We want an eight-legged walking robot kit for our online shop: a character with a head, a chest and two arms you can pose, for kids of eight and up to build at the kitchen table. Plan on 100,000 kits a year. It's a cheap-to-middle gift, so cost matters a lot, but it can't feel like a throwaway. Our returns come from parts broken in the post, kits put together wrongly and toys that jam after a week. It should build with one common hand tool and no glue, and it should be hard to assemble in a way that stops it working.

Built and standing with its arms bent, it should fit a shelf space 150 x 150 mm and 200 mm high, and weigh under 450 g with cells. It walks forwards and backwards on tables and smooth floors at 40 mm/s or better, turns on the spot, and gets its feet over a 3 mm edge such as a thin mat. It follows a hand, steers away from obstacles, and has light and sound. It runs on 6 V from ordinary replaceable cells, for at least half an hour of walking. Kids will stall it and lean on it: allow for 50 N down on the head and 10 N sideways on a hand. The arms stay where they're put. It has to pass the toy standards EN 71-1 and EN IEC 62115, so a child can't get at the cells without a tool, and the fastener stays with the door.

The maker is an ordinary toy factory. It has moulding presses, its own toolroom, pad printing, spraying, ultrasonic welding, a sewing room and hand assembly lines. Its suppliers cover stampings, wire forms, turned parts, zinc castings, rubber, circuit boards, small motors and cartons.

The designer's answer:

**What the legs have to carry**

At 370 g the robot weighs 3.6 N. The hard case is a hand leaning on the head. With four feet standing, each takes (50 + 3.6) / 4 = 13.4 N. The other structural case is 10 N across a hand at the end of a straight arm. The drive has to survive being held still, because children will hold it.

**Eight legs from two motors**

A servo at every joint would need at least sixteen, which neither the price nor the mass allows. The legs therefore share cranks.

The simplest crank leg moves its foot in a circle. A 20 mm stride in half a turn needs a 10 mm radius, and the body then bobs 10 mm at every step. I use a Jansen linkage instead. A 7 mm crank throw gives a step about 21 mm long and 7 mm high, and the standing toe stays level within about 1 mm. It costs four links per leg, but they are small and cheap to mould.

Each side has an inner and an outer row of one front and one rear leg. The two throws are half a turn apart, so at each hip either the inner or the outer foot stands while the other returns. One motor for everything couldn't turn the robot on the spot. Two motors, one per side, steer it like a tracked vehicle.

**Fitting the drive between the banks**

Two 130-size motors stand upright in the chest, shafts down, one behind the other. Laid across the robot they would need only plain spur gears, but can and shaft are 34 mm long and the gear case is only 24 mm wide. A wider case would push both leg banks outwards. The price of standing them up is a crown gear under each motor.

Four stages, 28/8, 32/12, 36/12 and 44/12, give 102.7 to 1 at module 0.5. I count on 7,200 of the motor's 9,100 rpm under load, so the crank turns at 70 rpm. At 20 mm per half turn that is 47 mm/s.

Rated torque at the crank is 1 mN m x 102.7 x 0.65 = 67 mN m. I estimate that walking and turning need 13 at most. Stalled, the crank sees about 130 mN m, or 12 N on the last pair of teeth. Over 3 mm of face, with a form factor of 0.3, that is 12 / (3 x 0.5 x 0.3) = 27 MPa. Acetal yields at about 60 and moist nylon at about 40, so there is no slip clutch. The two plastics alternate down the train, because unlike pairs wear less. The left and right trains use the same pieces turned half round.

**Cranks, pivots and side plates**

Each crank pin carries four link eyes, 2 mm thick, on 2.3 mm centres. A pin held at one end only would lean under the link forces, so an arm and a web close round it. Journals of 7 mm run in the gear case, the inner plate and the outer plate. The hexagon that joins one crank to the next has one corner cut off and enters one way only, so the half-turn offset can't be built wrongly.

The inner hip pins are moulded on the case, 5.6 mm thick, and the plates tie their outer ends. At the end of a step the linkage raises a toe's 13.4 N to about 17.5 N at the hip. If the inner pin alone carried that for the outer leg, the lever would be 26.5 mm and the stress 17.5 x 26.5 / 17.2 = 27 MPa. ABS breaks at about 40, and a 5 mm pin would see 38. The top post and the plates share that load in practice.

**Shells that close round moving links**

Thighs and feet are hollow halves with 1.5 mm walls. A pin in one half carries the link's eye and also takes the screw, so one feature is pivot, dowel and fastening. The links swing in slots in the seam. The screws that close them have their heads toward the gear case, which leaves the visible faces closed. That needs two handed sets of halves. The outlines of a wrong pair don't meet, but its screws would still go in. A peg in each plain half therefore crosses the seam by 1.5 mm. It stands free in its own partner and strikes a post in the wrong one, which keeps the seam open.

**Arms that hold a pose**

An arm of 12 g asks about 4.5 mN m at the shoulder. A squeezed O-ring on the stem should give about ten times that in swing. Splay, elbow and wrist are clamped by screws across a 0.3 mm gap.

With the arm straight, 10 N acts 79 mm from the shoulder. On the 5.2 mm stem that is 790 / 13.8 = 57 MPa. ABS would snap, so the shoulder pivot is glass-filled nylon, which stands roughly 110 when moist. A 4.4 mm stem would see 94, too close to that.

The elbow's tongue could see up to 10 x 49 / 13.5 = 36 MPa across its eye, too close to the 40 of ABS. A thicker tongue would thin the forearm's cheeks or widen the elbow. Both halves of the upper arm are therefore glass-filled nylon too, so that they match. Forearm and hand stay ABS.

**Face, sensing and cells**

One board stands behind the face to carry two lamps, two infrared emitters, two receivers, two motor bridges and the start switch. A smoked polycarbonate visor, closed but for the button's hole, hides it. The dye has to pass infrared. The speaker sits under the slotted crown.

Four AAA cells give 6 V at 46 g. AA cells would roughly double that, high in the head. The holder slides into a guided well behind a side hatch. The hatch hooks in at the rear and closes with a captive M2 screw in a brass insert, since a thread cut in plastic would wear out with cell changes.

Four pairs of leads, for battery, speaker and two motors, reach the board by plugs. With four equal plugs the cells could short through a motor's bridge. The battery's plug therefore has three poles, the middle one empty, and can't enter the two-pole sockets of the others. A two-pole plug pushed into the battery's socket finds no circuit. The speaker's leads are too short for the motors' sockets, and the motors' leads too short for the speaker's. No wire crosses a joint, and the battery leads have enough slack to draw the holder right out.

**Forty mouldings and one screwdriver**

At this volume injection moulding is the obvious process, and there are forty different mouldings. Shells, plates, legs and forearms are ABS, upper arms glass-filled nylon, links acetal, cranks nylon. Shells and limbs part at their seams. Walls have about 1 degree of draft, bosses and bores 0.6, and the pivot pins 0.55 so that eyes along them stay free. Axles are stock 2 x 22 mm steel pins in blind holes.

The factory presses on the pinions, solders the board, cements the speaker and sets the brass insert. The customer then:

1. lays axles, gears and motors in one case half and closes it with five screws;
2. builds the legs round their links and hangs them from the inside out, with cranks and plates;
3. builds face and arms, sets the front shell against the gear case, and lays crown, side pieces and arms in it;
4. closes the rear shell with six screws, the two lowest of which also clamp the gear case, then slides in the cells and screws on the hatch.

There are 70 tapping screws and the hatch screw, all cross-head. Cells change through the hatch. Reaching a motor means opening the shells and taking off the left leg bank.

**Check against the brief**

- Shelf space: met, about 135 x 130 x 180 mm with the arms bent forward, against 150 x 150 x 200.
- Mass: met on estimate. Head, chest and board 90, cells and holder 54, motors 34, gear case 50, leg banks 120 and arms 24 make about 370 g, against 450.
- 40 mm/s: 47 calculated on good cells, but missed on part-used ones. At 4.8 V the motor turns at about 5,400 rpm, which gives 35. The gear ratio must come down, and the speed is to be tested.
- Both directions and turning on the spot: the two drives allow it, to be tested once the controller's program exists.
- 3 mm edge: to be tested. The toe lifts about 7 mm, but I estimate only 4 with all pivot play against it.
- Following, avoiding, light and sound: missed for now. The board's lamps, sensors and controller exist only in outline, and the controller's program isn't written. Both must be finished and tried on a working board.
- Half an hour: to be tested. Two motors at 0.25 A take 0.25 Ah, of roughly 0.5 in an alkaline AAA at that draw.
- 50 N on the head: up to 27 MPa at the hip pin, against about 40, if four feet share it. On two diagonal feet it is 54, so the plates' share has to be worked out, or the pin thickened, and the result tested.
- 10 N on a hand: 57 MPa at the stem and up to 36 at the elbow's tongue, against roughly 110 for moist glass-filled nylon, to be tested. Stem and hip pin have sharp corners in the model, which can double the stress there. Both need a radius.
- Arms stay put: to be tested, since three of the four joints depend on how tightly the screws are driven.
- One tool, no glue: met for the customer. Whether an eight-year-old manages 70 tapping screws has to be tried.
- Hard to build wrongly: partly met. The cranks go in one way only, a wrong pair of leg halves doesn't close, and the battery's plug fits only its own socket. It is missed for the motors: they or their plugs can be exchanged, and the robot then walks or steers the wrong way. How to tie each motor to its own seat and socket has to be worked out. Upper and lower links also go on upside down, and then foul a neighbour or the hip. They need a shape that fits one way only.
- Toy standards, wear, stalling and survival in the post: to be tested. The hatch needs a tool and keeps its screw. The packing isn't designed yet.
- Cost: not costed. Forty moulds are the main risk.

A held motor can overheat and the legs can catch fingers or hair, so I don't leave stall protection or the face button, the only stop, to the unwritten program. The button sets a flip-flop on the board that lets both motor bridges run, and the next press clears it. A comparator on each bridge also clears it, within about a second, when the current stays above 0.3 A. Walking takes up to 0.25 A, a held motor 0.35 to 0.45. This must be tried on the working board. Hair can wind in below 0.3 A, and then only the button stops the legs. Cranks and links therefore still need a guard.

The model that follows has neither the finished board nor anything that ties each motor to its place. Both, and the program, must be settled before release.

Two more weak spots stay open. The crown mesh has little overlap between teeth, so its tooth form must be improved. The toes can wander about 2 mm sideways, which longer hubs or closer fits have to reduce.

design.py (build123d, millimetres) builds the pieces and their assembly, and ends with product, the parts list, where each made piece names the folder of its shop programs. Its other words: bodies: what moves as one, the first standing still; joins: how the copies of a body hold; joints: a tree, each at 0 in the pose drawn; flexible: thin and springy; stops: copies that meet at the end of a range; loops: pins that close a linkage; couples: gears, screws, belts and cables; followers: pushed along until they touch; cables: drawn only; order: each copy with the way it comes from, and how far; show: about six seconds of the product at work; yearly: how many are made in a year; spec: the ratings, loads, sizes and flows of such a product; drives: what moves each axis; tools: tool points with their payload; balances: it walks, flies, swims or balances. Part 1 of 3:

FILE: design.py
"""Eight-legged smart robot kit: two motors drive two banks of four Jansen legs under a head and chest with posable arms."""
import functools
import math
from bisect import bisect
from itertools import accumulate

from build123d import *


# Mouldings and screws
DRAFT, FINE_DRAFT, PIVOT_DRAFT = 1, 0.6, 0.55  # walls; bosses, bores and ribs; hip and crank pins
WALL, SMALL_WALL = 1.7, 1.5  # head and chest; limbs, covers and gear case
PLAY, END_PLAY = 0.2, 0.15  # on a pivot's diameter; beside an eye
THRUST_PLAY, LEAD_IN = 0.05, 0.3  # at a face that keeps a leg upright or a gear in mesh; chamfer of pins and bores
KEY_PLAY, PINION_GRIP = 0.1, 0.06  # of a crank's hexagon and flat; of the pinion on the motor's knurled shaft
CLAMP_GAP = 0.3  # left open where a screw sets a joint's friction
GROOVE_W, GROOVE_DEEP = 0.7, 0.4  # panel lines
PILOT, CLEAR, HEAD_ROOM = 1.6, 2.3, 4.2  # holes for 2 mm tapping screws
POST_D, BOSS_D, SLEEVE_D, DOWEL_D = 4.4, 6.6, 5.5, 3.3  # round a pilot; round a counterbore; round a dowel; the end of a post that locates the other half
SHORT, MEDIUM, LONG = 6, 16, 32  # screw lengths
DEEP_SEAT = 10  # from the seam to the heads of the shell and case screws

# Head: rows of x, half depth, half height
HEAD_Z, HEAD_N = 147.5, 2.8
HEAD_ROWS = [(0, 39.6, 31.2), (10, 39.1, 31), (19, 37.8, 30.4), (25.5, 35.9, 29.3), (30, 33.4, 27.6), (33.5, 29.8, 24.6), (36.5, 25.2, 20.8), (38.5, 21, 17.4)]
HEAD_LINE_X = 28.2
WINDOW_X, WINDOW_SIDE, WINDOW_TOP = 29.4, 19.5, 24.4  # half width; half height at the corners and in the middle
VISOR_T, VISOR_GAP, VISOR_LIP = 1.4, 0.1, 14
CARRIER_T, CARRIER_INSET, CARRIER_X = 1.4, 1.6, 27.4
EYE_X, EYE_Z, EYE_W, EYE_H = 13, 149.5, 10.6, 16.6
EYE_SUNK = VISOR_T + 2 * VISOR_GAP  # the eyes fill the carrier's windows and glow through the closed visor
DIFFUSER_Y, DIFFUSER_T, DIFFUSER_SCREW_Z = 30, 1.2, 147
BUTTON_Z, BUTTON_D, BUTTON_Y, BUTTON_TILT, BUTTON_SEAT = 163.5, 10, 38.2, 18, 27.6
BUTTON_FLANGE, BUTTON_FREE, SWITCH_TRAVEL = 1, 0.4, 0.25  # the button runs free before it meets the switch
BUTTON_BEVEL = 0.6  # round the button's hole in the visor
SENSOR_X, SENSOR_Z, SENSOR_D = (10.3, 20.3), 131, 5.2  # receivers inside, emitters outside
TUBE_D, TUBE_BORE = 6.8, 4.1  # the foot of each light tube, on the board round the flange of a 3 mm lamp
CHIN_SCREW, CHIN_Y, EAR_T = (14, 121), 16.2, 1.5
CROWN_X, CROWN_FRONT, CROWN_REAR, CROWN_SEAT, HEIGHT = 19, 19.5, 21.5, 173.6, 180
CROWN_CURVE = [(177.7, 0.1), (179.2, 0.2), (179.8, 5), (HEIGHT, 12.5)]  # z and inset of the poles of its dome
GRILLE_R, GRILLE_W, GRILLE_Y = 9.3, 1.5, 1
SPEAKER_D, SPEAKER_T, SPEAKER_Z = 28, 5, 176.3
SIDE_X, SIDE_A, SIDE_B = HEAD_ROWS[-2]  # the opening in each side of the head
CAP_ROWS = [(SIDE_X, 0), (37.9, 2.7), (39.1, 6.2), (40, 10.5), (40.5, 15.5)]  # x, inset
FLANGE_X, FLANGE_T, FLANGE_W = 32.1, 1.4, 1.2
PANEL, PANEL_Y, HATCH_SCREW_Y, HATCH_SEAT = (25, 26), 2, -14.5, 36.6
HATCH_WEB, NECK_D, NECK_L, NECK_BORE = 1.4, 1.4, 2.4, 1.7  # the hatch screw's thread is driven once through the web, which then holds it by its neck
INSERT_D, INSERT_L, INSERT_BOSS = 3, 4, 6.2  # its M2 brass insert
HOLDER_L, HOLDER_W, HOLDER_END, CELL_PITCH, CELL_L = 52, 24.5, 36.5, 11.5, 44.3  # for four AAA cells (IEC R03), two by two
DISH, DISH_R, DISH_X = (38.4, 37), 7.5, 31  # the frame's recess, out of which the holder stands 5.5 for finger and thumb
WELL_W, WELL_WALL, WELL_MOUTH, WELL_END = HOLDER_W + 0.3, 1.2, 1.2, HOLDER_END - HOLDER_L  # the well guides the holder all the way in
LEDGE_W, LEDGE_T = 12, 1.5  # two ledges at its end stop the holder
CRADLE_T, CRADLE_JAW = 1, 4  # the rear shell's rib round the well

# Chest: rows of z, half width, half depth
CHEST_N = 2.3
CHEST_ROWS = [(83, 30.6, 29.3), (89, 31, 29.6), (95, 31.3, 29.8), (101, 31.5, 29.5), (107, 31.6, 28.2), (112, 31.4, 26.4), (116, 30.6, 24.3), (119, 29, 22.3), (122, 26, 20), (124.5, 22.5, 17.5)]
BAND_ROWS = [(63, 31, 29.8), (84.8, 32.3, 30.9), (85.6, 30.2, 28.9)]
BAND_EDGE, BAND_BEVEL = 80.2, (1.7, 0.8)  # the bevel along its lower edge: wide, deep
TONGUE = [(23, BAND_EDGE), (15, 78.6), (9.3, 73), (5.4, 66.8), (0, 64.5)]  # x, z
INSERT_Z, INSERT_H, INSERT_W, INSERT_TOP = 85.9, 5, 21.4, 16.4
TOP_SCREW, CHEST_SCREWS = (23.5, 171.3), [(18.5, 111), (23, 88)]  # x, z
LUG_Z, LUG_T, LUG_W, LUG_Y = 95, 2, 6, 27.1  # two lugs locate the gear case in the chest, front and rear
FORK_AT, FORK_T, FORK_X, FORK_TOP = CHEST_SCREWS[1], 2, 26.5, 94.5  # the two lower chest screws clamp a fork on each side of the gear case

# Board and what it carries
BOARD_Y, BOARD_T, BOARD_HOLE = 20.4, 1.6, 2.2
BOARD_OUTLINE = [(24, 126.5), (27, 129.5), (27, 162), (24.5, 164.5), (20, 164.5), (16, 168.5)]  # one side: x, z
BOARD_HOLES = [(x, z) for x in (-23.8, 23.8) for z in (137.5, 158)]
SOCKETS = {"left motor": (3.8, 130.5, 0), "right motor": (-3.8, 130.5, 0), "battery": (-23.3, 147.7, 90), "speaker": (-11, 164.3, 0)}  # x, z, turn
SOCKET_PITCH, SOCKET_H, PLUG_H = 2, 6, 8  # JST PH
SWITCH_H, WIRE_D = 5, 0.9

# Arms
SHOULDER_X, SHOULDER_Z, BALL_R = 42.5, 110.3, 9.4
RING_R, RING_T, RING_PIN, NECK_W, STEM_D, COLLAR_D = 7.6, 3, 5, 6, 5.2, 7.4
PAD_IN, PAD_OUT = 28.7, 31.7  # the chest's faces round the stem
SADDLE_IN, SADDLE_OUT, SADDLE_LIP = 24, 27, 1  # the rib that bears the stem's end and holds its rubber ring
CORD, CORD_BORE, CORD_SQUEEZE = 1.5, 4, 0.2  # O-ring 4 x 1.5
UPPER_ARM, FOREARM = 30, 41
LIMB_ROWS = [(6, 7.2), (9.5, 7.6), (15, 7), (21, 5.6), (24.4, 4.6)]  # along, radius
FOREARM_ROWS = [(6.4, 5.6), (10, 7.6), (18, 9.7), (29, 11.1), (39, 11.5)]
FOREARM_LINE = [(38.2, 7), (27, 6.3), (17, 3.3)]  # one side of the groove: along, across
ARM_SCREW, FOREARM_SCREW, ELBOW_R, ELBOW_W, ELBOW_PIN = 15.5, 26.5, 5.2, 5.3, 4.4
TONGUE_T, TONGUE_W, TONGUE_ROOT, TONGUE_DEEP = 4.2, 8.4, 19.4, 2.7  # its root reaches into the back half
ELBOW_SEAT, LIMB_SEAT = 3.5, 2  # from the seam to the screw heads
HAND_R, FINGER, THUMB = 8, (0.3, 4.3, 14), (-3.7, 2.3, 10.5)  # each: inner face, half width at the tip, length
HAND_ROWS = [(0.5, 7.9, 7.9, 0, 2), (4, 7.6, 7.6, -0.1, 2.15), (8, 6.9, 7, -0.5, 2.6), (11.5, 6, 6.4, -1.1, 3.4), (FINGER[2], 5.2, 6, -1.6, 4.5)]  # along, half sizes, shift, fullness
ARM_POSE = {1: (32, 11, 71), -1: (32, 28, 75)}  # left, right: swing, splay and elbow

# Legs: a Jansen linkage about each hip
HIP_Y, HIP_Z, CRANK_RISE, THROW = 29.5, 44.8, 4, 7
CRANK_Z = HIP_Z + CRANK_RISE
INNER_X, LEG_PITCH = 22.5, 21
THIGH_ARM, THIGH_ANGLE = 21.5, 84  # from the hip to each boss; between the bosses
UPPER_LINK, LOWER_LINK, TIE_LINK, ROCKER = 35.5, 39, 21.5, 20  # the toe steps 21 long and 7 high, and is level within 1 while it stands
FOOT_LUG, FOOT_ANGLE, TOE = 18.5, 50, 31
THIGH_SPINE = [(-14.4, 16, 6.6), (-8, 20, 7.7), (0, 21.7, 8.7), (7, 20.8, 9.2), (13, 17.5, 8.8)]  # x, y, radius
THIGH_H, THIGH_BOSS = 8.5, 9.3
RIDGE_START, RIDGE_FULL, RIDGE_W, RIDGE_END, RIDGE_SCALE = -10, -1, 3.7, 18.5, 1.01  # the band down the back of the thigh stands 0.3 proud: x, x, half width, y
FOOT_SPINE = [(-0.4, -0.5, 7.9), (5, -1.6, 6.7), (11, -2.7, 5), (18, -2.6, 3.8), (25, -1.5, 2.9), (TOE, 0, 2.1)]
FOOT_H, FOOT_TAPER, FOOT_BOSS = 6.7, 0.06, 7.5
FOOT_GILLS = [(5.2, -1.2, 4), (7.2, -1.6, 3)]  # x, y, length
LINK_T, LINK_W, EYE_D, LINK_PIN, CRANK_PIN, HIP_PIN, HUB_D = 2, 3.4, 6.8, 4, 4.6, 5.6, 8
KEY_D, KEY_L, KEY_FLAT = 4.45, 1.6, 0.7  # the end of a crank pin
HUB_LONG, HUB_SHORT, ROCKER_T = 5.45, 2.35, 3  # the thigh's hub; the rocker lies beside the short end
HIP_ROOM = HUB_LONG + THRUST_PLAY  # from the leg's seam to each shoulder of its hip pin: hub and rocker have 0.2 of end play in all
LEG_SEAT = 3.2  # from the seam to the screw heads in thigh and foot
LEG_KEY_D, LEG_KEY_H, THIGH_KEY, FOOT_KEY = 2, 1.5, (4, 18.5), (8.8, -2)  # a peg on each plain half, which meets a post in a screw half of the wrong set
BESIDE = LINK_T / 2 + END_PLAY  # middle of an upper link's crank eye
LOWER_PLANE = 3 * BESIDE
STACK = 4 * BESIDE  # half the length of a crank pin
LUG_HUB, ROCKER_TIP = HUB_LONG - ROCKER_T - THRUST_PLAY, STACK - THRUST_PLAY  # foot and lower link have 0.2 of end play on the rocker's pin

# Side plates and cranks
TOP_POST, BOTTOM_POST = HIP_Z + 23, HIP_Z - 19
PLATE_HOLES = [(HIP_Y, HIP_Z), (0, TOP_POST), (-HIP_Y, HIP_Z), (0, BOTTOM_POST)]
MID_X, MID_T, SPIGOT, SPIGOT_D = INNER_X + LEG_PITCH / 2, 2, 2, 4.6
PLATE_IN, PLATE_OUT, PLATE_R, PLATE_SWEEP = 55, 60.3, 6.2, 45
MID_IN, MID_OUT, MID_LOW = INNER_X + HIP_ROOM, INNER_X + LEG_PITCH - HIP_ROOM, MID_X + 8  # ends of the inner plate's bosses
PLATE_SEATS = [57.5, 41.5, 57.5, 45]  # screw heads in the outer plate
JOURNAL, HEX, HEX_CORNER, CRANK_FACE = 7, 4, 0.7, 13.7  # one corner of the hexagon is cut off, so that it enters one way only

# Gear case and gearing: 28/8 x 32/12 x 36/12 x 44/12 = 102.7
CASE_X = 12
CASE_OUTLINE = [(11, 30.8), (21.5, 35), (25.2, 41), (26, 70), (26, 83), (23.8, 83), (23.8, 99), (17.5, 99), (17.5, 108.5)]  # one side: y, z
CASE_SCREWS = [(-20.2, 94.6), (20.2, 94.6), (-20, 69), (20, 69), (0, 34.4)]
CASE_NIBS = [(76, 2.4, 28.3), (82, 1.4, 28.6)]  # behind each tongue of the waist: z, height, y
BOWL_X, BOWL_Y, BOWL_FLARE = 28.3, 25.6, [(11, 67.5), (14, 73), (20, 75.3)]  # x, z
MODULE, BACKLASH, SHIFT = 0.5, 0.08, 0.3
PINION_TEETH, SMALL_TEETH, CROWN_TEETH, SECOND_TEETH, THIRD_TEETH, OUTPUT_TEETH = 8, 12, 28, 32, 36, 44
AXLE_D, AXLE_L, AXLE_BORE, GEAR_HUB, THIRD_DROP = 2, 22, 2.1, 4.2, 8
CROWN_BORE, CROWN_TIP = 2.06, 1.65  # parallel, so that the crown gear can't tip; from the pinion's axis to its teeth
MOTOR_Y, MOTOR_D, MOTOR_FLATS, MOTOR_L, MOTOR_BOSS, MOTOR_SHAFT, MOTOR_TAB = 8.3, 20.1, 15.1, 25, 6.1, 9, 6.6  # 130 size
GEAR_SPANS = {"crown": (-5.6, 3), "second": (-2.4, 8.6), "third": (-2.4, 8.6)}


def polar(radius, angle):
    return Vector(radius, 0).rotate(Axis.Z, angle)


def heading(way):
    return math.degrees(math.atan2(way.Y, way.X))


def meet(a, to_a, b, to_b, side):
    """The point at these distances from a and b, left (1) or right (-1) of the line from a to b."""
    span = (b - a).length
    return a + polar(to_a, heading(b - a) + side * math.degrees(math.acos((to_a**2 + span**2 - to_b**2) / (2 * to_a * span))))


def centres(wheel):
    return MODULE * (SMALL_TEETH + wheel) / 2


# The left train as seen from the left (y, z); the right train is the same, turned half round
OUTPUT_AT = Vector(0, CRANK_Z)
THIRD_AT = OUTPUT_AT + polar(centres(OUTPUT_TEETH), 180 + THIRD_DROP)
SECOND_AT = THIRD_AT + polar(centres(THIRD_TEETH), 90)
CROWN_AT = Vector(-MOTOR_Y, SECOND_AT.Y + math.sqrt(centres(SECOND_TEETH) ** 2 - (MOTOR_Y + SECOND_AT.X) ** 2))
AXLES = {"crown": CROWN_AT, "second": SECOND_AT, "third": THIRD_AT}
MOTOR_Z = CROWN_AT.Y + MOTOR_SHAFT + 4.5
KNEE, THIGH_TOP = polar(THIGH_ARM, 90 - THIGH_ANGLE / 2), polar(THIGH_ARM, 90 + THIGH_ANGLE / 2)
LUG_AT = polar(FOOT_LUG, -FOOT_ANGLE)
DOWEL_AT = (TOE - 2.5, -0.6)
CUT, KEEP = Mode.SUBTRACT, Mode.INTERSECT


# ---------------------------------------------------------------- features that many pieces share
def slope(angle):
    return math.tan(math.radians(angle))


def both(*points):
    """Each point, and its twin across x = 0."""
    return [(side * x, y) for x, y in points for side in (1, -1)]


def symmetric(side):
    """A closed outline from the points of its right side."""
    return [*side, *[(-x, y) for x, y in reversed(side)]]


def pin(d, tip, root, draft=FINE_DRAFT, mode=Mode.ADD):
    """A round post or hole along Z at the current locations: d across at tip, and wider by the draft toward root."""
    long, way = abs(root - tip), Plane((0, 0, tip), x_dir=(0.6, 0.8, 0), z_dir=(0, 0, root - tip))
    add(Solid.make_cone(d / 2, d / 2 + long * slope(draft), long, way) if draft else Solid.make_cylinder(d / 2, long, way), mode=mode)


def bore(d, start, end):
    pin(d, start, end, 0, CUT)


def cored(d, bottom, mouth):
    """A drafted hole that is d across at half its depth."""
    pin(d - abs(mouth - bottom) * slope(FINE_DRAFT), bottom, mouth, mode=CUT)


def lead_in(d, at, way, size=LEAD_IN):
    """A chamfer at the mouth of a bore that opens toward +Z (1) or -Z (-1)."""
    pin(d - 0.2, at - way * (size + 0.1), at, 45, CUT)


def nose(d, at, way, size=LEAD_IN):
    """The chamfered end of a pin, which points toward +Z (1) or -Z (-1) and ends at this height."""
    pin(d - 2 * size, at, at - way * size, 45)


def peg(d, tip, root, draft=0):
    """A pin with a chamfered tip."""
    way = math.copysign(1, tip - root)
    pin(d, tip - way * LEAD_IN, root, draft)
    nose(d, tip, way)


def pivot_pin(d, tip, root):
    """A long pin, d across at a quarter of its length: the eyes along it have 0.15 to 0.3 of play."""
    pin(d - 1.5 * abs(tip - root) * slope(PIVOT_DRAFT), tip, root, PIVOT_DRAFT)


def eye_bore(d, low, high):
    """A parallel bore with a chamfer at each mouth."""
    bore(d, low, high)
    lead_in(d, low, -1)
    lead_in(d, high, 1)


def dowel_socket(mouth, deep):
    bore(DOWEL_D + PLAY, mouth, mouth + deep)
    lead_in(DOWEL_D + PLAY, mouth, -1)


def rib(x0, x1, y0, y1, tip, root, draft=FINE_DRAFT):
    """A block along Z with these sizes at tip, wider by the draft toward root."""
    more = 2 * abs(root - tip) * slope(draft)
    with BuildPart() as block:
        for z, grow in ((tip, 0), (root, more)):
            with BuildSketch(Plane.XY.offset(z)):
                with Locations(((x0 + x1) / 2, (y0 + y1) / 2)):
                    Rectangle(abs(x1 - x0) + grow, abs(y1 - y0) + grow)
        loft(ruled=True)
    return block.part


def prism(points, plane, length, both_ways=False):
    with BuildPart() as block:
        with BuildSketch(plane):
            add(Face(Wire.make_polygon(points)))
        extrude(amount=length, dir=plane.z_dir, both=both_ways)
    return block.part


def fan(centre, start, end, reach, half_width, height):
    """The room that a bar of this half width sweeps about centre, as a notch in the seam."""
    first, last = polar(half_width, start - 90), polar(half_width, end + 90)
    rim = [first, first + polar(reach, start), polar(1.3 * reach, (start + end) / 2), last + polar(reach, end), last]
    return prism([centre + point for point in rim], Plane.XY.offset(-0.5), height + 0.5)


def arch(wide, high, fullness, place):
    """Half a superellipse from +wide over high to -wide, leaning in for draft; place(u, v) puts it in space."""
    lean, count = slope(1.5) * high, 14
    turns = [k * math.pi / 400 for k in range(401)]
    rise = [math.sin(t) ** (2 / fullness) if 0 < k < 400 else 0 for k, t in enumerate(turns)]
    fine = [place((wide - lean * r * (1 - r * r)) * math.copysign(abs(math.cos(t)) ** (2 / fullness), math.cos(t)), high * r) for t, r in zip(turns, rise)]
    run = [0, *accumulate((b - a).length for a, b in zip(fine, fine[1:]))]
    spots = [(bisect(run, s := run[-1] * k / count) - 1, s) for k in range(1, count)]
    points = [fine[0], *(fine[i] + (fine[i + 1] - fine[i]) * ((s - run[i]) / (run[i + 1] - run[i])) for i, s in spots), fine[-1]]
    ways = [(place(-lean, way * high) - place(0, 0)).normalized() * (run[-1] / count) for way in (1, -1)]
    return Edge.make_spline(points, ways, parameters=list(range(count + 1)), scale=False)


def half_section(wide, high, fullness, place):
    return Wire([arch(wide, high, fullness, place), Edge.make_line(place(-wide, 0), place(wide, 0))])


def faired(rows, inset, count):
    """Evenly spaced rows (along, half size, half size) on a spline through these, moved inward square to the surface."""
    curve, moved = Edge.make_spline([Vector(row) for row in rows]), []
    for k in range(count + 1):
        (along, a, b), way = curve @ (k / count), curve % (k / count)
        rates = [way.Y / way.X, way.Z / way.X]
        back = inset * math.sin(math.atan(sum(rates) / 2))
        moved.append((along + back, *(size - inset * math.hypot(1, rate) + rate * back for size, rate in zip((a, b), rates))))
    return moved


def pillow(spine, height, inset=0.0, taper=0.0):
    """A smooth half body on z = 0 round a spine of (x, y, radius); its height falls by taper along x."""
    middles = [Vector(x, y) for x, y, _ in spine]
    ways = [heading(middles[min(k + 1, len(spine) - 1)] - middles[max(k - 1, 0)]) for k in range(len(spine))]
    last = len(spine) - 1
    spokes = [*((k, -90) for k in range(last + 1)), (last, -45), (last, 0), (last, 45), *((k, 90) for k in range(last, -1, -1)), (0, 135), (0, 180), (0, 225)]
    rim = [middles[k] + polar(spine[k][2] - 0.8, ways[k] + turn) for k, turn in spokes]
    knots = [0, *accumulate((b - a).length for a, b in zip(rim, rim[1:] + rim[:1]))]
    sections = []
    for t in (k / 6 for k in range(7)):
        weights = (1 - t) ** 3, 3 * t * (1 - t) ** 2, 3 * t * t * (1 - t), t**3
        wide, high = (sum(w * v for w, v in zip(weights, values)) for values in ((1, 0.97, 0.74, 0.3), (0, 0.58, 0.97, 1)))
        flat = [middles[k] + polar((spine[k][2] - inset) * wide, ways[k] + turn) for k, turn in spokes]
        sections.append(Wire([Edge.make_spline([(p.X, p.Y, high * (height - inset - taper * p.X)) for p in flat], periodic=True, parameters=knots)]))
    return Solid.make_loft(sections)


def handed(part, side):
    return part if side > 0 else mirror(part, Plane.XY)


# ---------------------------------------------------------------- legs (X outward, Y up, Z across; the seam is z = 0)
def leg_room(body, bosses, key):
    """The hollow of a half, round its bosses and the post of its key."""
    with BuildPart() as room:
        add(body)
        with Locations(*bosses):
            pin(BOSS_D - 0.3, BESIDE, THIGH_H, mode=CUT)
        with Locations(key):
            pin(LEG_KEY_D + 0.6, 0, THIGH_H, mode=CUT)
    return room.part


def screw_seat(top):
    """In the screw half: a counterbore, and a socket for the end of the other half's pin."""
    pin(HEAD_ROOM, LEG_SEAT, top + 0.1, mode=CUT)
    lead_in(HEAD_ROOM, top, 1)
    bore(CLEAR, 0, LEG_SEAT + 0.1)
    bore(LINK_PIN + PLAY, 0, BESIDE + 0.8)


def link_pin(top):
    """In the plain half: a pin that carries a link's eye and takes the screw."""
    peg(LINK_PIN, -BESIDE - 0.8, BESIDE)
    cored(PILOT - 0.05, top - SMALL_WALL, -BESIDE - 0.9)


def thigh_slots():
    return [fan(THIGH_TOP, 232, 276, 10, LINK_W / 2 + 0.3, BESIDE), fan(KNEE, 268, 358, 10, LINK_W / 2 + 0.3, BESIDE)]


@functools.cache
def thigh_half(screwed, hub):
    with BuildPart() as gills:
        with BuildSketch(Plane.XY.offset(THIGH_H - 3)):
            with Locations(Location((2.2, 18.6), 62), Location((5.2, 18), 62)):
                SlotOverall(5.5, GROOVE_W + 0.4)
        extrude(amount=4)
        add(pillow(THIGH_SPINE, THIGH_H, GROOVE_DEEP), mode=CUT)
    with BuildPart() as ridge:
        with BuildSketch(Plane.XZ.offset(-RIDGE_END)):
            with BuildLine():
                TangentArc((RIDGE_FULL, RIDGE_W), (RIDGE_START, -0.5), tangent=(-1, 0))
                Polyline((RIDGE_START, -0.5), (25, -0.5), (25, RIDGE_W), (RIDGE_FULL, RIDGE_W))
            make_face()
        extrude(amount=15, dir=(0, 1, 0))
        add(pillow(THIGH_SPINE, THIGH_H).scale(RIDGE_SCALE), mode=KEEP)
    with BuildPart() as thigh:
        add([pillow(THIGH_SPINE, THIGH_H), ridge.part])
        with BuildSketch():  # the arm to the hip
            with Locations((0, 7.3)):
                Rectangle(6.4, 14.6)
        extrude(amount=2.2, taper=DRAFT)
        pin(HUB_D, hub, 0, DRAFT)
        with Locations(KNEE, THIGH_TOP):
            pin(BOSS_D - 0.3, THIGH_BOSS, THIGH_BOSS - 4.5, 2)
        add(leg_room(pillow(THIGH_SPINE, THIGH_H, SMALL_WALL), (KNEE, THIGH_TOP), (-THIGH_KEY[0], THIGH_KEY[1]) if screwed else THIGH_KEY), mode=CUT)
        add([gills.part, *thigh_slots()], mode=CUT)
        cored(HIP_PIN + PLAY, 0, hub)
        lead_in(HIP_PIN + PLAY, hub, 1)
        with Locations(KNEE, THIGH_TOP):
            (screw_seat if screwed else link_pin)(THIGH_BOSS)
        if not screwed:
            with Locations(THIGH_KEY):
                peg(LEG_KEY_D, -LEG_KEY_H, 0.2)
    return thigh.part


def make_thigh_screw_half_a():
    return thigh_half(True, HUB_LONG)


def make_thigh_plain_half_a():
    return handed(thigh_half(False, HUB_SHORT), -1)


def make_thigh_screw_half_b():
    return handed(thigh_half(True, HUB_SHORT), -1)


def make_thigh_plain_half_b():
    return thigh_half(False, HUB_LONG)


def foot_slot():
    return fan(Vector(), 165, 275, 11, LINK_W / 2 + 0.3, BESIDE)


@functools.cache
def foot_half(screwed):
    with BuildPart() as gills:
        with BuildSketch(Plane.XY.offset(FOOT_H - 3)):
            for x, y, long in FOOT_GILLS:
                with Locations(Location((x, y), 80)):
                    SlotOverall(long, GROOVE_W + 0.2)
        extrude(amount=4)
        add(pillow(FOOT_SPINE, FOOT_H, GROOVE_DEEP, FOOT_TAPER), mode=CUT)
    with BuildPart() as foot:
        add(pillow(FOOT_SPINE, FOOT_H, taper=FOOT_TAPER))
        add(gills.part, mode=CUT)
        if screwed:
            with BuildSketch():  # the lug for the rocker's pin
                Polygon((7.5, -5.5), LUG_AT + polar(3.2, 190), LUG_AT + polar(3.2, -15), (19.5, -4.5), align=None)
            extrude(amount=2, taper=DRAFT)
            with Locations(LUG_AT):
                pin(EYE_D + 0.2, -LUG_HUB, LUG_HUB, 0)
                bore(LINK_PIN + PLAY, -3, 3)
        pin(BOSS_D - 0.3, FOOT_BOSS, FOOT_BOSS - 3.5, 2)
        add(leg_room(pillow(FOOT_SPINE[:-1], FOOT_H, SMALL_WALL, FOOT_TAPER), [(0, 0)], (FOOT_KEY[0], -FOOT_KEY[1]) if screwed else FOOT_KEY), mode=CUT)
        add(foot_slot(), mode=CUT)
        (screw_seat if screwed else link_pin)(FOOT_BOSS)
        with Locations(DOWEL_AT):  # a dowel keeps the toes in line
            if screwed:
                bore(1.5 + PLAY, 0, 2.6)
            else:
                peg(1.5, -2, 0.2)
        if not screwed:
            with Locations(FOOT_KEY):
                peg(LEG_KEY_D, -LEG_KEY_H, 0.2)
    return foot.part


def make_foot_screw_half_a():
    return foot_half(True)


def make_foot_plain_half_a():
    return handed(foot_half(False), -1)


def make_foot_screw_half_b():
    return handed(foot_half(True), -1)


def make_foot_plain_half_b():
    return foot_half(False)


def link_outline(length, crank_end, bow=0.0):
    """A bar from an eye at the origin to an eye at this length along X; a bow swings its far end round the hip."""
    with BuildSketch() as outline:
        with BuildLine():
            if bow:
                FilletPolyline((0, 0), (0.72 * length, bow), (length, 0), radius=12)
            else:
                Line((0, 0), (length, 0))
            offset(amount=LINK_W / 2)
        make_face()
        Circle(EYE_D / 2)
        Circle((LINK_PIN + PLAY) / 2, mode=CUT)
        with Locations((length, 0)):
            Circle((EYE_D + (CRANK_PIN - LINK_PIN) * crank_end) / 2)
            Circle(((CRANK_PIN if crank_end else LINK_PIN) + PLAY) / 2, mode=CUT)
    return outline.sketch


def joggle(below, above):
    """The side view of the upper link, whose crank eye is set over to lie beside that of the other leg."""
    line = [(-9, 0), (UPPER_LINK - 12, 0), (UPPER_LINK - 7.5, BESIDE), (UPPER_LINK + 9, BESIDE)]
    return prism([*[(x, z - below) for x, z in line], *[(x, z + above) for x, z in reversed(line)]], Plane.XZ, 9, True)


def make_upper_link():
    with BuildPart() as link:
        extrude(link_outline(UPPER_LINK, True), 2 * LINK_T, both=True)
        add(joggle(LINK_T / 2, LINK_T / 2), mode=KEEP)
        with Locations((UPPER_LINK, 0, BESIDE)):
            eye_bore(CRANK_PIN + PLAY, -LINK_T / 2, LINK_T / 2)
    return link.part


def make_lower_link():
    with BuildPart() as link:
        extrude(link_outline(LOWER_LINK, True, 5.5), LINK_T / 2, both=True)
        with Locations((LOWER_LINK, 0)):
            eye_bore(CRANK_PIN + PLAY, -LINK_T / 2, LINK_T / 2)
    return link.part


def make_tie_link():
    with BuildPart() as link:
        extrude(link_outline(TIE_LINK, False), LINK_T / 2, both=True)
    return link.part


def make_rocker():
    with BuildPart() as rocker:
        with BuildSketch(Plane.XY.offset(-HUB_LONG)):
            with Locations((ROCKER / 2, 0)):
                Rectangle(ROCKER, LINK_W + 0.4)
            Circle(HUB_D / 2)
            with Locations((ROCKER, 0)):
                Circle(EYE_D / 2)
        extrude(amount=ROCKER_T)
        eye_bore(HIP_PIN + PLAY, -HUB_LONG, ROCKER_T - HUB_LONG)
        with Locations((ROCKER, 0)):
            peg(LINK_PIN, ROCKER_TIP, -HUB_LONG)
            cored(PILOT, -HUB_LONG + 1.5, ROCKER_TIP)
    return rocker.part


# ---------------------------------------------------------------- cranks and side plates (X to the rear, Y up, Z outward)
def hexagon(flats, start, end, turn=0):
    """A hexagon less one corner."""
    with BuildPart() as bar:
        with BuildSketch(Plane.XY.offset(start).rotated((0, 0, turn))):
            RegularPolygon(flats / 2, 6, major_radius=False, rotation=30)
            with Locations((0, flats / math.sqrt(3))):
                Rectangle(flats, 2 * HEX_CORNER, mode=CUT)
        extrude(amount=end - start)
    return bar.part


def crank_key(d, start, end):
    """The end of a crank pin, with a flat toward the axis."""
    with BuildPart() as key:
        with BuildSketch(Plane.XY.offset(start)):
            with Locations((THROW, 0)):
                Circle(d / 2)
            with Locations((THROW - d / 2, 0)):
                Rectangle(2 * KEY_FLAT, d, mode=CUT)
        extrude(amount=end - start)
    return key.part


def make_crank_arm():
    shoulder, tip = INNER_X + STACK, INNER_X + STACK + KEY_L
    with BuildPart() as crank:
        add(hexagon(HEX - KEY_PLAY, CRANK_FACE - 6, CRANK_FACE))
        chamfer(crank.edges().group_by(Axis.Z)[0], 0.3)
        with BuildSketch(Plane.XY.offset(CRANK_FACE)):
            SlotCenterPoint((THROW / 2, 0), (THROW, 0), HUB_D)
        extrude(amount=2.8, taper=DRAFT)
        with Locations((THROW, 0)):
            pin(EYE_D, INNER_X - STACK, CRANK_FACE + 1)
            pivot_pin(CRANK_PIN, shoulder, INNER_X - STACK)
        add(crank_key(KEY_D, shoulder, tip))
        chamfer(crank.edges().group_by(Axis.Z)[-1], LEAD_IN)
        with Locations((THROW, 0)):
            cored(PILOT, INNER_X, tip)
            cored(CLEAR, INNER_X, CRANK_FACE)
        cored(1.5, CRANK_FACE - 4.5, CRANK_FACE + 3)
    return crank.part


def make_crank_web():
    start, face = INNER_X + STACK, MID_X - MID_T / 2 - PLAY
    with BuildPart() as web:
        with BuildSketch(Plane.XY.offset(start)):
            SlotCenterPoint((THROW / 2, 0), (THROW, 0), HUB_D + 0.6)
        extrude(amount=face - start, taper=DRAFT)
        peg(JOURNAL, CRANK_FACE + LEG_PITCH, start)
        add([hexagon(HEX, start, MID_X + 3, 180), crank_key(KEY_D + KEY_PLAY, start, start + KEY_L)], mode=CUT)  # the next arm stands half a turn on
        lead_in(HEX + PLAY, CRANK_FACE + LEG_PITCH, 1)
        with Locations((THROW, 0)):
            lead_in(KEY_D + KEY_PLAY, start, -1)
            bore(CLEAR, start, face)
            bore(HEAD_ROOM, start + 2.8, face)
    return web.part


def diamond(radius, inset=0.0):
    """Four round corners about the plate's holes, joined by hollow sweeps."""
    corners = [Vector(*hole) for hole in PLATE_HOLES]
    sweeps = [meet(a, PLATE_SWEEP + radius, b, PLATE_SWEEP + radius, -1) for a, b in zip(corners, corners[1:] + corners[:1])]
    touch = lambda k, j: corners[k % 4] + (sweeps[j % 4] - corners[k % 4]).normalized() * (radius - inset)
    with BuildSketch() as outline:
        with BuildLine():
            for k in range(4):
                ThreePointArc(touch(k, k - 1), corners[k] + polar(radius - inset, 90 * k), touch(k, k))
                middle = (touch(k, k) + touch(k + 1, k)) / 2
                ThreePointArc(touch(k, k), sweeps[k] + (middle - sweeps[k]).normalized() * (PLATE_SWEEP + inset), touch(k + 1, k))
        make_face()
    return outline.sketch


def diamond_body(start, end, inset, narrowing):
    return Solid.make_loft([Pos(0, 0, z) * diamond(PLATE_R, inset + more).wire() for z, more in ((start, 0), (end, narrowing))], ruled=True)


def make_outer_plate():
    ceiling = PLATE_OUT - SMALL_WALL
    with BuildPart() as panel:
        add(diamond_body(PLATE_OUT - 0.2, PLATE_OUT + 0.9, 2.4, 0.8))
        with Locations(*PLATE_HOLES):
            pin(12.4, PLATE_OUT - 0.3, PLATE_OUT + 1, 35, CUT)
    with BuildPart() as plate:
        add(diamond_body(PLATE_IN, PLATE_OUT, 0, 0.2))
        fillet(plate.edges().group_by(Axis.Z)[-1], 1.2)
        add(panel.part)
        add(diamond_body(PLATE_IN, ceiling, SMALL_WALL, 0.15), mode=CUT)
        for hole, seat, end in zip(PLATE_HOLES, PLATE_SEATS, (MID_OUT, MID_OUT, MID_OUT, MID_LOW)):
            with Locations(hole):
                pin(HUB_D - 0.6, end + 2 * HIP_ROOM if hole[0] else end, ceiling + 0.2)
                if hole[0]:
                    pivot_pin(HIP_PIN, end, end + 2 * HIP_ROOM)
                peg(SPIGOT_D, end - SPIGOT, end, DRAFT)
                pin(7.4, PLATE_OUT + 0.6, PLATE_OUT - 0.2, 35)
                pin(HEAD_ROOM, seat, PLATE_OUT + 1, mode=CUT)
                lead_in(HEAD_ROOM + 0.3, PLATE_OUT + 0.6, 1, 0.8)
                pin(CLEAR - 0.1, seat + 0.1, end - SPIGOT, mode=CUT)
        with Locations((0, CRANK_Z)):  # the crank's outer bearing
            pin(JOURNAL + 3, MID_X + LEG_PITCH - MID_T / 2, ceiling + 0.2, DRAFT)
            pin(JOURNAL + PLAY - 0.05, ceiling, MID_X + LEG_PITCH - MID_T, mode=CUT)
            lead_in(JOURNAL + PLAY, MID_X + LEG_PITCH - MID_T / 2, -1)
    return plate.part


def make_inner_plate():
    with BuildPart() as plate:
        with BuildSketch(Plane.XY.offset(MID_X - MID_T / 2)):
            Polygon(*PLATE_HOLES, align=None)
            offset(amount=4.4)
        extrude(amount=MID_T)
        for hole, end in zip(PLATE_HOLES, (MID_OUT, MID_OUT, MID_OUT, MID_LOW)):
            with Locations(hole):
                pin(HUB_D - 0.6, MID_IN, MID_X)
                pin(HUB_D - 0.6, end, MID_X)
                for mouth, way in ((MID_IN, 1), (end, -1)):
                    pin(PILOT - 0.05 if end == MID_LOW else CLEAR, MID_X, mouth, mode=CUT)
                    pin(SPIGOT_D + KEY_PLAY, mouth + way * SPIGOT, mouth, mode=CUT)
        with Locations((0, CRANK_Z)):
            bore(JOURNAL + PLAY, MID_IN, MID_OUT)
            lead_in(JOURNAL + PLAY, MID_X - MID_T / 2, -1)
    return plate.part


# ---------------------------------------------------------------- gear case and gears (X to the rear, Y up, Z outward)
def case_tray(inset):
    with BuildPart() as tray:
        with BuildSketch():
            Polygon(*symmetric(CASE_OUTLINE), align=None)
            if inset:
                offset(amount=-inset, kind=Kind.INTERSECTION)
        extrude(amount=CASE_X - inset, taper=DRAFT)
        fillet(tray.edges().group_by(Axis.Z)[-1], 0.5 if inset else 1)
    return tray.part


def case_bowl(inset):
    """The flare that closes the underside of the chest; its lid is the motors' shelf."""
    top, under = MOTOR_Z - inset, [(x - inset * 0.7, z + inset * 0.9) for x, z in BOWL_FLARE]
    with BuildPart() as side:
        with BuildSketch(Plane.ZY):
            with BuildLine():
                ThreePointArc(*under)
                Polyline(under[-1], (BOWL_X + 1, under[-1][1] + 0.4), (BOWL_X + 1, top - 0.4), (6, top - 0.1), (6, under[0][1]), under[0])
            make_face()
        extrude(amount=BOWL_X, both=True)
    with BuildPart() as bowl:
        plan = Face(half_section(BOWL_Y - inset, BOWL_X - inset, CHEST_N + 0.2, lambda u, v: Vector(u, 60, v)))
        extrude(plan, 25, dir=(0, 1, 0))
        add(side.part, mode=KEEP)
    return bowl.part


def case_fork():
    """A web on the bowl's lid. The dowel of a chest post lies in its slot, and the posts of the two shells clamp it."""
    x, z = FORK_AT
    half, slot = FORK_T / 2 - (FORK_X - x) * slope(FINE_DRAFT), (DOWEL_D + KEY_PLAY) / 2
    with BuildPart() as fork:
        add(rib(-half, half, MOTOR_Z - 1, FORK_TOP, FORK_X, CASE_X - 0.5))
        with BuildSketch(Plane.YZ):
            with Locations((z, (x + FORK_X + 1) / 2)):
                SlotCenterToCenter(FORK_X + 1 - x, 2 * slot, rotation=90)
        extrude(amount=FORK_T, both=True, mode=CUT)
    return fork.part


@functools.cache
def case_half(screwed):
    floor, shelf = CASE_X - SMALL_WALL, MOTOR_Z - SMALL_WALL
    with BuildPart() as room:
        add(case_tray(SMALL_WALL))
        add(rib(-30, 30, shelf + 0.2, MOTOR_Z - 0.15, 0, CASE_X), mode=CUT)
        add(rib(-0.5, 0.5, MOTOR_Z - 1, 111, 0, CASE_X), mode=CUT)  # between the motors
        add(case_bowl(SMALL_WALL))
    with BuildPart() as case:
        add([case_tray(0), case_bowl(0)])
        for side in (1, -1):
            add(rib(side * 23, side * LUG_Y, LUG_Z, LUG_Z + LUG_T, LUG_W, 0))
            add([rib(side * 25, side * y, z - high / 2, z + high / 2, 3, 0) for z, high, y in CASE_NIBS])
            add(rib(side * 24, side * HIP_Y, HIP_Z - 3.3, HIP_Z + 3.3, CASE_X - 1.5, 0))
        add(rib(-0.6, 0.6, CRANK_Z, TOP_POST, CASE_X + 1, CASE_X - 0.5))
        add(case_fork())
        for hole in PLATE_HOLES[:3]:  # posts for the hips and for the top of the side plates
            with Locations(hole):
                pin(HUB_D - 0.4, *((INNER_X - HIP_ROOM, 0) if hole[0] else (MID_IN, CASE_X - 0.5)))
                if hole[0]:
                    pivot_pin(HIP_PIN, MID_IN, INNER_X - HIP_ROOM)
                peg(SPIGOT_D, MID_IN + SPIGOT, MID_IN, DRAFT)
        add(room.part, mode=CUT)
        add([rib(y - math.copysign(2, y), y + math.copysign(2.6, y), z, z + 3.3, 0, floor + 0.5) for y, z in CASE_SCREWS[:2]])
        for hole in PLATE_HOLES[:3]:
            with Locations(hole):
                pin(4.4, *((INNER_X - HUB_LONG - 1.8, 0) if hole[0] else (MID_IN - 5.5, floor - 1)), mode=CUT)
                cored(CLEAR, MID_IN - 4, CASE_X)
                cored(PILOT, MID_IN - 4, MID_IN + SPIGOT)
        with Locations(OUTPUT_AT):
            pin(JOURNAL + 3, CRANK_FACE - 0.4, CASE_X - 0.5)
            pin(JOURNAL + 3, floor - 1.7, floor + 0.5)
            bore(JOURNAL + PLAY, 5, CRANK_FACE)
            lead_in(JOURNAL + PLAY, floor - 1.7, -1)
        for name, at in AXLES.items():  # this side's train, and the far ends of the other's
            behind = THRUST_PLAY if name == "crown" else PLAY  # the pinion presses the crown gear back on this boss, which sets the depth of mesh
            for x, end in ((at.X, GEAR_SPANS[name][1] + PLAY), (-at.X, behind - GEAR_SPANS[name][0])):
                with Locations((x, at.Y)):
                    pin(GEAR_HUB + 0.1, end, floor + 0.5)
                    pin(GEAR_HUB + 0.6, CASE_X + 0.4, CASE_X - 0.5)
                    pin(AXLE_D + 0.05, AXLE_L / 2 + PLAY, end - 0.1, mode=CUT)
                    lead_in(AXLE_D + 0.15, end, -1)
        with Locations(*CASE_SCREWS):
            pin(SLEEVE_D if screwed else POST_D, 0, floor + 0.5)
            if screwed:
                pin(BOSS_D, DEEP_SEAT - 1.4, CASE_X - 0.2)
                bore(HEAD_ROOM, DEEP_SEAT, CASE_X + 4)
                pin(CLEAR, DEEP_SEAT + 0.1, 0, mode=CUT)
                dowel_socket(0, 1.2)
            else:
                peg(DOWEL_D, -1, 0.2)
                cored(PILOT - 0.05, floor - 1.5, -1)
        for y in (MOTOR_Y, -MOTOR_Y):  # seats for the motor's two bearings; the upper one passes its tags
            add(Solid.make_cylinder(MOTOR_BOSS / 2 + 0.05, 3, Plane((y, shelf - 0.5, 0), x_dir=(0, 0, -1), z_dir=(0, 1, 0))), mode=CUT)
            add(rib(y - MOTOR_BOSS / 2, y + MOTOR_BOSS / 2, MOTOR_Z + MOTOR_L - 1, 111, MOTOR_TAB + 1.5, -1), mode=CUT)
    return case.part


def make_left_gear_case():
    return case_half(True)


def make_right_gear_case():
    return case_half(False)


def spur(teeth, start, end):
    """An involute wheel with a tooth on +X; pinions are shifted out and wheels in."""
    small, pitch, angle = teeth <= SMALL_TEETH, MODULE * teeth / 2, math.radians(20)
    shift = SHIFT if small else -SHIFT
    base, root, tip = pitch * math.cos(angle), pitch + MODULE * (shift - 1.25), pitch + MODULE * (shift + (0.85 if small else 1.1))
    involute = lambda a: math.tan(a) - a
    half = lambda r: math.degrees((math.pi / 2 + 2 * shift * math.tan(angle) - BACKLASH / 2 / MODULE) / teeth + involute(angle) - involute(math.acos(min(base / r, 1))))
    low, step = max(base, root), 360 / teeth
    edges = []
    for k in range(teeth):
        at = lambda r, side: polar(r, k * step + side * half(r))
        for side in (1, -1):
            edges.append(Edge.make_three_point_arc(*(at(r, side) for r in (low, (low + tip) / 2, tip))))
            if low > root:
                edges.append(Edge.make_line(at(root, side), at(low, side)))
        edges += [Edge.make_line(at(tip, -1), at(tip, 1)), Edge.make_line(at(root, 1), polar(root, (k + 1) * step - half(root)))]
    with BuildPart() as wheel:
        extrude(Pos(0, 0, start) * Face(Wire(edges)), end - start, dir=(0, 0, 1))
    return wheel.part


def axle_bore(start, end):
    """Cored from both ends, so that it is narrowest in the middle."""
    for mouth in (start, end):
        pin(AXLE_BORE, (start + end) / 2, mouth, mode=CUT)


def make_motor_pinion():
    with BuildPart() as pinion:
        add(spur(PINION_TEETH, MOTOR_SHAFT - 5, MOTOR_SHAFT))
        pin(4.2, MOTOR_SHAFT - 6.2, MOTOR_SHAFT - 5, 0)
        bore(2 - PINION_GRIP, 0, MOTOR_SHAFT)
    return pinion.part


def make_crown_gear():
    start, end = GEAR_SPANS["crown"]
    pitch, face, tip = MODULE * CROWN_TEETH / 2, -2.8, -CROWN_TIP
    with BuildPart() as tooth:
        for radius, foot, land in ((pitch, 1.2, 0.4), (pitch + 1.3, 1.45, 0.25)):
            with BuildSketch(Plane.YZ.offset(radius)):
                Polygon((-foot / 2, face - 0.05), (foot / 2, face - 0.05), (land / 2, tip), (-land / 2, tip), align=None)
        loft(ruled=True)
    with BuildPart() as gear:
        pin(2 * pitch + 2.8, face, face - 1.3, 0)
        with PolarLocations(0, CROWN_TEETH):
            add(tooth.part)
        add(spur(SMALL_TEETH, face, 2))
        pin(GEAR_HUB, start, end, 0)
        bore(CROWN_BORE, start, end)
    return gear.part


def make_second_gear():
    start, end = GEAR_SPANS["second"]
    with BuildPart() as gear:
        add([spur(SECOND_TEETH, -1.2, 1.2), spur(SMALL_TEETH, 1.2, end)])
        pin(GEAR_HUB, start, 0, 0)
        axle_bore(start, end)
    return gear.part


def make_third_gear():
    start, end = GEAR_SPANS["third"]
    with BuildPart() as gear:
        add([spur(THIRD_TEETH, 5.8, 8.2), spur(SMALL_TEETH, 1.6, 5.8)])
        pin(GEAR_HUB, start, end, 0)
        axle_bore(start, end)
    return gear.part


def make_output_gear():
    with BuildPart() as gear:
        add(spur(OUTPUT_TEETH, 2.1, 5.1))
        with BuildSketch(Plane.XY.offset(4)):  # the web is thinner than the rim
            Circle(8.6)
        extrude(amount=2, mode=CUT)
        pin(JOURNAL + 1.3, CASE_X - SMALL_WALL - 1.7 - PLAY, 3)
        peg(JOURNAL, CRANK_FACE, 0.1)
        add(hexagon(HEX, CRANK_FACE - 6.5, CRANK_FACE), mode=CUT)
        lead_in(HEX + PLAY, CRANK_FACE, 1)
        pin(3.1, CRANK_FACE - 6.4, 0, mode=CUT)
    return gear.part


# ---------------------------------------------------------------- head and chest (X across, Y up, Z out of the face)
def head_section(x, deep, high):
    return half_section(high, deep, HEAD_N, lambda u, v: Vector(x, HEAD_Z + u, v))


@functools.cache
def head(inset=0.0):
    """The front half of the head, or what lies this far under its skin."""
    rows = [(-x, deep, high) for x, deep, high in reversed(HEAD_ROWS[1:])] + HEAD_ROWS
    return Solid.make_loft([head_section(*row) for row in faired(rows, inset, 26)])


@functools.cache
def chest(inset=0.0, band=False):
    rows = BAND_ROWS if band else CHEST_ROWS
    if band and inset:
        (low, wide, deep), (edge, wider, deeper), (top, *neck) = rows
        rows = [(low - 1, wide - inset, deep - inset), (edge - inset, wider - inset, deeper - inset), (top - 0.5 * inset, *(size - inset for size in neck))]
    elif not band:
        rows = [(z - 0.3 * inset * (1 - k / 14), wide, deep) for k, (z, wide, deep) in enumerate(faired(rows, inset, 14))]
    return Solid.make_loft([half_section(wide, deep, CHEST_N, lambda u, v: Vector(u, z, v)) for z, wide, deep in rows], ruled=band)


def window(inset):
    """The outline of the face, drawn through the head with draft."""
    with BuildPart() as opening:
        for z, less in ((22, inset - 0.15), (42, inset + 0.2)):
            x, side, top = WINDOW_X - less, WINDOW_SIDE - less, WINDOW_TOP - less
            with BuildSketch(Plane.XY.offset(z)) as outline:
                with BuildLine():
                    for way in (1, -1):
                        ThreePointArc((-x, HEAD_Z + way * side), (0, HEAD_Z + way * top), (x, HEAD_Z + way * side))
                        Line((way * x, HEAD_Z - side), (way * x, HEAD_Z + side))
                make_face()
                fillet(outline.vertices(), 2.5 - less)
        loft(ruled=True)
    return opening.part


def side_outline(x, inset):
    """The outline of the hatch, across its own Z."""
    less = inset * SIDE_B / SIDE_A if inset > 2 else inset
    return Wire([arch(SIDE_B - less, SIDE_A - inset, HEAD_N, lambda u, v: Vector(way * v, HEAD_Z + way * u, x)) for way in (1, -1)])


def side_openings(grow=0.0, end=45):
    outline = Face(head_section(FLANGE_X, SIDE_A + grow, SIDE_B + grow))
    opening = Solid.extrude(outline, (end - FLANGE_X, 0, 0))
    return [opening, opening.mirror(Plane.YZ)]


def crown_opening(front):
    deep = CROWN_FRONT if front else CROWN_REAR
    return Solid.extrude(Face(half_section(CROWN_X + 0.15, deep + 0.15, 4.5 if front else 3.2, lambda u, v: Vector(u, CROWN_SEAT - 0.5, v))), (0, 10, 0))


def waist_cut():
    with BuildPart() as cut:
        for z, rise in ((-1, -0.5), (33, 0.1)):
            with BuildSketch(Plane.XY.offset(z)):
                with BuildLine():
                    curve = [Vector(x, y + rise) for x, y in symmetric(TONGUE[:-1])]
                    curve.insert(len(TONGUE) - 1, Vector(0, TONGUE[-1][1] + rise))
                    add(Edge.make_spline(curve, [Vector(-1, 0), Vector(-1, 0)], scale=False))
                    Polyline(curve[-1], (-36, BAND_EDGE + rise), (-36, 58), (36, 58), (36, BAND_EDGE + rise), curve[0])
                make_face()
        loft(ruled=True)
    return cut.part


def waist_band():
    """The band with its tongue, bevelled along the lower edge by a wedge that follows it."""
    wide, deep = BAND_BEVEL
    with BuildPart() as band:
        add(chest(0, True))
        add(waist_cut(), mode=CUT)
        skin = band.faces().sort_by(Axis.Z)[-1]
        lower = [edge for edge in skin.edges() if edge.bounding_box().max.Y < BAND_EDGE + 1]
        points = [edge @ ((k + 0.5) / count) for edge in lower for count in [round(edge.length / 2.5)] for k in range(count)]
        points, wedges = sorted(points, key=lambda at: at.X), []
        points = [points[0] - Vector(0, 0, 2.5), *points, points[-1] - Vector(0, 0, 2.5)]
        for before, at, after in zip(points[:1] + points, points, points[1:] + points[-1:]):
            out = skin.normal_at(Vector(at.X, at.Y, max(at.Z, 0.5)))
            up = out.cross(after - before).normalized()
            wedges.append(Wire.make_polygon([at + up * wide * u + out * deep * v for u, v in ((1.4, 0.4), (-0.4, -1.4), (-0.4, 0.4))]))
        add(Solid.make_loft(wedges), mode=CUT)
    return band.part


def insert_outline(grow):
    return symmetric([(INSERT_W / 2 + grow, INSERT_Z - grow), (INSERT_TOP / 2 + grow, INSERT_Z + INSERT_H + grow)])


def panel_lines():
    """The two V grooves that run over the head from the corners of the face."""
    (x0, *near), (x1, *far) = HEAD_ROWS[3:5]
    size = lambda x, more: [a + (b - a) * (x - x0) / (x1 - x0) + more for a, b in zip(near, far)]
    rows = [(HEAD_LINE_X - 0.8, 0.9), (HEAD_LINE_X, -GROOVE_DEEP + 0.05), (HEAD_LINE_X + 0.8, 0.9)]
    with BuildPart() as line:
        add(rib(rows[0][0], rows[-1][0], 119.6, 185, 0, 45, 0))
        add(Solid.make_loft([head_section(x, *size(x, more)) for x, more in rows], ruled=True), mode=CUT)
        mirror(about=Plane.YZ)
    return line.part

def shoulder_pad(side):
    with BuildPart() as pad:
        with BuildSketch(Plane.XY):
            Polygon(*[(side * x, SHOULDER_Z + r) for x, r in ((PAD_IN + 1, 0), (PAD_OUT, 0), (PAD_OUT - 0.35, 4.3), (PAD_IN + 1.7, 4.3))], align=None)
        revolve(axis=Axis((0, SHOULDER_Z, 0), (1, 0, 0)), revolution_arc=180)
    return pad.part


def stem_seats():
    """Bores for each shoulder: through the chest's wall, in the saddle's lip, and round the rubber ring."""
    seats = (STEM_D + PLAY, PAD_IN - 1, 35), (CORD_BORE + PLAY, SADDLE_IN - 0.5, SADDLE_OUT), (CORD_BORE + 2 * CORD * (1 - CORD_SQUEEZE), SADDLE_IN + SADDLE_LIP, SADDLE_OUT + 0.5)
    return [Solid.make_cylinder(d / 2, end - start, Plane((side * start, SHOULDER_Z, 0), x_dir=(0, 0, -1), z_dir=(side, 0, 0))) for side in (1, -1) for d, start, end in seats]


def scallops():
    """Where the top screws' counterbores leave the back of the head, their thin lips are cut away."""
    return [rib(x - HEAD_ROOM / 2 + 0.1, x + HEAD_ROOM / 2 - 0.1, z, z + 8, 20, 35) for x, z in both(TOP_SCREW)]


def cradle():
    """The rear shell's middle rib: its jaws take the battery well, and its top stands under the speaker's magnet."""
    half = WELL_W / 2 + WELL_WALL + (LEDGE_T - WELL_END) * slope(FINE_DRAFT) + THRUST_PLAY
    top, back = SPEAKER_Z - SPEAKER_T - 2 * THRUST_PLAY, PANEL_Y + half
    with BuildPart() as web:
        add(rib(-CRADLE_T / 2, CRADLE_T / 2, HEAD_Z - half - CRADLE_JAW, top, 0, 42))
        add(rib(-2, 2, HEAD_Z - half, HEAD_Z + half, back, -1), mode=CUT)
        add(rib(-2, 2, HEAD_Z - half, HEAD_Z + half, 1.5, -1, 35), mode=CUT)
        add(prism([(top - 1, -0.5), (top + 0.5, 2), (top + 0.5, -0.5)], Plane.YZ, 2, True), mode=CUT)
    return web.part


def shell(front):
    post, faces = POST_D - 0.4 * front, list(zip(CHEST_SCREWS, (0, FORK_T / 2)))  # from the seam to the end of each chest post
    with BuildPart() as inside:  # posts, prongs and ribs, which run until they meet the wall
        for side in (1, -1):
            with Locations((side * TOP_SCREW[0], TOP_SCREW[1])):
                pin(post, EAR_T / 2, 30)
            add(rib(side * (TOP_SCREW[0] + 0.2), side * (TOP_SCREW[0] + 1.5), TOP_SCREW[1], 180, EAR_T / 2 + 0.3, 30))
            add(rib(side * PAD_IN, side * PAD_OUT, SHOULDER_Z - 4.6, SHOULDER_Z + 4.6, 0, 16))
            add(rib(side * SADDLE_IN, side * SADDLE_OUT, SHOULDER_Z - 4.6, SHOULDER_Z + 4.6, 0, 22))
            for z in (HEAD_Z - 10.5, HEAD_Z + 10.5):
                add(rib(side * (FLANGE_X - 1.6), side * (FLANGE_X - 0.2), z - 3, z + 3, SIDE_A - 4, 33))
        with Locations(*both(CHEST_SCREWS[0])):
            pin(post if front else SLEEVE_D, 0, 30)
        with Locations(*both(FORK_AT)):
            pin(POST_D + 0.4 if front else SLEEVE_D, FORK_T / 2, 30)
        add(rib(-LUG_W - 1.5, LUG_W + 1.5, LUG_Z - 1.4, LUG_Z + LUG_T + 1.4, CASE_OUTLINE[5][0] + 0.3, 31))
        if front:
            with Locations(*both(CHIN_SCREW)):
                pin(POST_D, CHIN_Y, 32)
        else:
            with Locations(*both(TOP_SCREW, *CHEST_SCREWS)):
                pin(BOSS_D, DEEP_SEAT - 1.5, 30)
            add(cradle())
    with BuildPart() as room:
        add([head(WALL), chest(WALL), chest(WALL, True)])
        add(inside.part, mode=CUT)
    with BuildPart() as half:
        add([head(), chest(), waist_band()])
        add(room.part, mode=CUT)
        add([panel_lines(), crown_opening(front), *side_openings()], mode=CUT)
        for side in (1, -1):
            add(shoulder_pad(side))
        add(stem_seats(), mode=CUT)
        add(rib(-LUG_W - 0.15, LUG_W + 0.15, LUG_Z - 0.1, LUG_Z + LUG_T + 0.1, LUG_Y + 0.25, 23), mode=CUT)
        if front:
            add([window(0), prism(insert_outline(0), Plane.XY.offset(24), 10)], mode=CUT)
            add(rib(-GROOVE_W / 2, GROOVE_W / 2, INSERT_Z + 2, 118, 15, 35, 0) - chest(GROOVE_DEEP), mode=CUT)
            for at, face in faces:
                with Locations(*both(at)):
                    peg(DOWEL_D, -face - 1, face + 0.2)
            with Locations(*both(TOP_SCREW, *CHEST_SCREWS)):
                cored(PILOT, MEDIUM - DEEP_SEAT + 1, -FORK_T / 2 - 1)
            with Locations(*both(CHIN_SCREW)):
                cored(PILOT, CHIN_Y + 5.5, CHIN_Y)
        else:
            with Locations(*both(TOP_SCREW, *CHEST_SCREWS)):
                pin(HEAD_ROOM, DEEP_SEAT, 35, mode=CUT)
                pin(CLEAR, DEEP_SEAT + 0.1, 0, mode=CUT)
            for at, face in faces:
                with Locations(*both(at)):
                    dowel_socket(face, 1.2)
            add(scallops(), mode=CUT)
    return half.part


def make_front_shell():
    return shell(True)


def make_rear_shell():
    return shell(False)


def eyes(inset, start, end):
    with BuildPart() as pads:
        with BuildSketch(Plane.XY.offset(start)):
            with Locations(*both((EYE_X, EYE_Z))):
                RectangleRounded(EYE_W - 2 * inset, EYE_H - 2 * inset, 2.2 - inset)
        extrude(amount=end - start, taper=FINE_DRAFT)
    return pads.part


def visor_lips():
    """Each hooks behind the shell at the side of the face."""
    x = WINDOW_X - VISOR_GAP - 0.05
    section = [(x - 1.2, 33.6), (x, 32.9), (x, 31.3), (x + 1.5, 29.7), (x + 1.5, 28), (x - 1.2, 30.7)]
    return [prism([(side * x, z) for x, z in section], Plane.XZ.offset(-HEAD_Z), VISOR_LIP / 2, True) for side in (1, -1)]


def visor_rim():
    """Takes the sharp inner edge off the top and bottom of the visor."""
    return prism(symmetric([(30, 19), (30, 27.8), (26, 28.6), (20, 29.3)]), Plane.XZ.offset(-HEAD_Z), WINDOW_TOP + 2, True)


def make_visor():
    with BuildPart() as visor:
        add(head())
        add(window(VISOR_GAP), mode=KEEP)
        add([head(VISOR_T), visor_rim()], mode=CUT)
        add(visor_lips())
        with Locations((0, BUTTON_Z)):
            bore(BUTTON_D + 0.6, 20, 45)
        chamfer(visor.faces().filter_by(GeomType.CYLINDER).sort_by_distance((0, BUTTON_Z, BUTTON_Y))[0].edges().sort_by(SortBy.LENGTH)[-2:].sort_by(Axis.Z)[-1], BUTTON_BEVEL)
    return visor.part


def carrier_arms():
    """x, z of the screw, z of the arm's outer face, which way it faces, and the depth of the ear's front."""
    edge = WINDOW_TOP - CARRIER_INSET
    return [(side * x, z, HEAD_Z + way * (edge - drop), way, deep) for side in (1, -1) for (x, z), drop, way, deep in ((TOP_SCREW, 2.4, 1, EAR_T / 2), (CHIN_SCREW, 0.6, -1, CHIN_Y))]
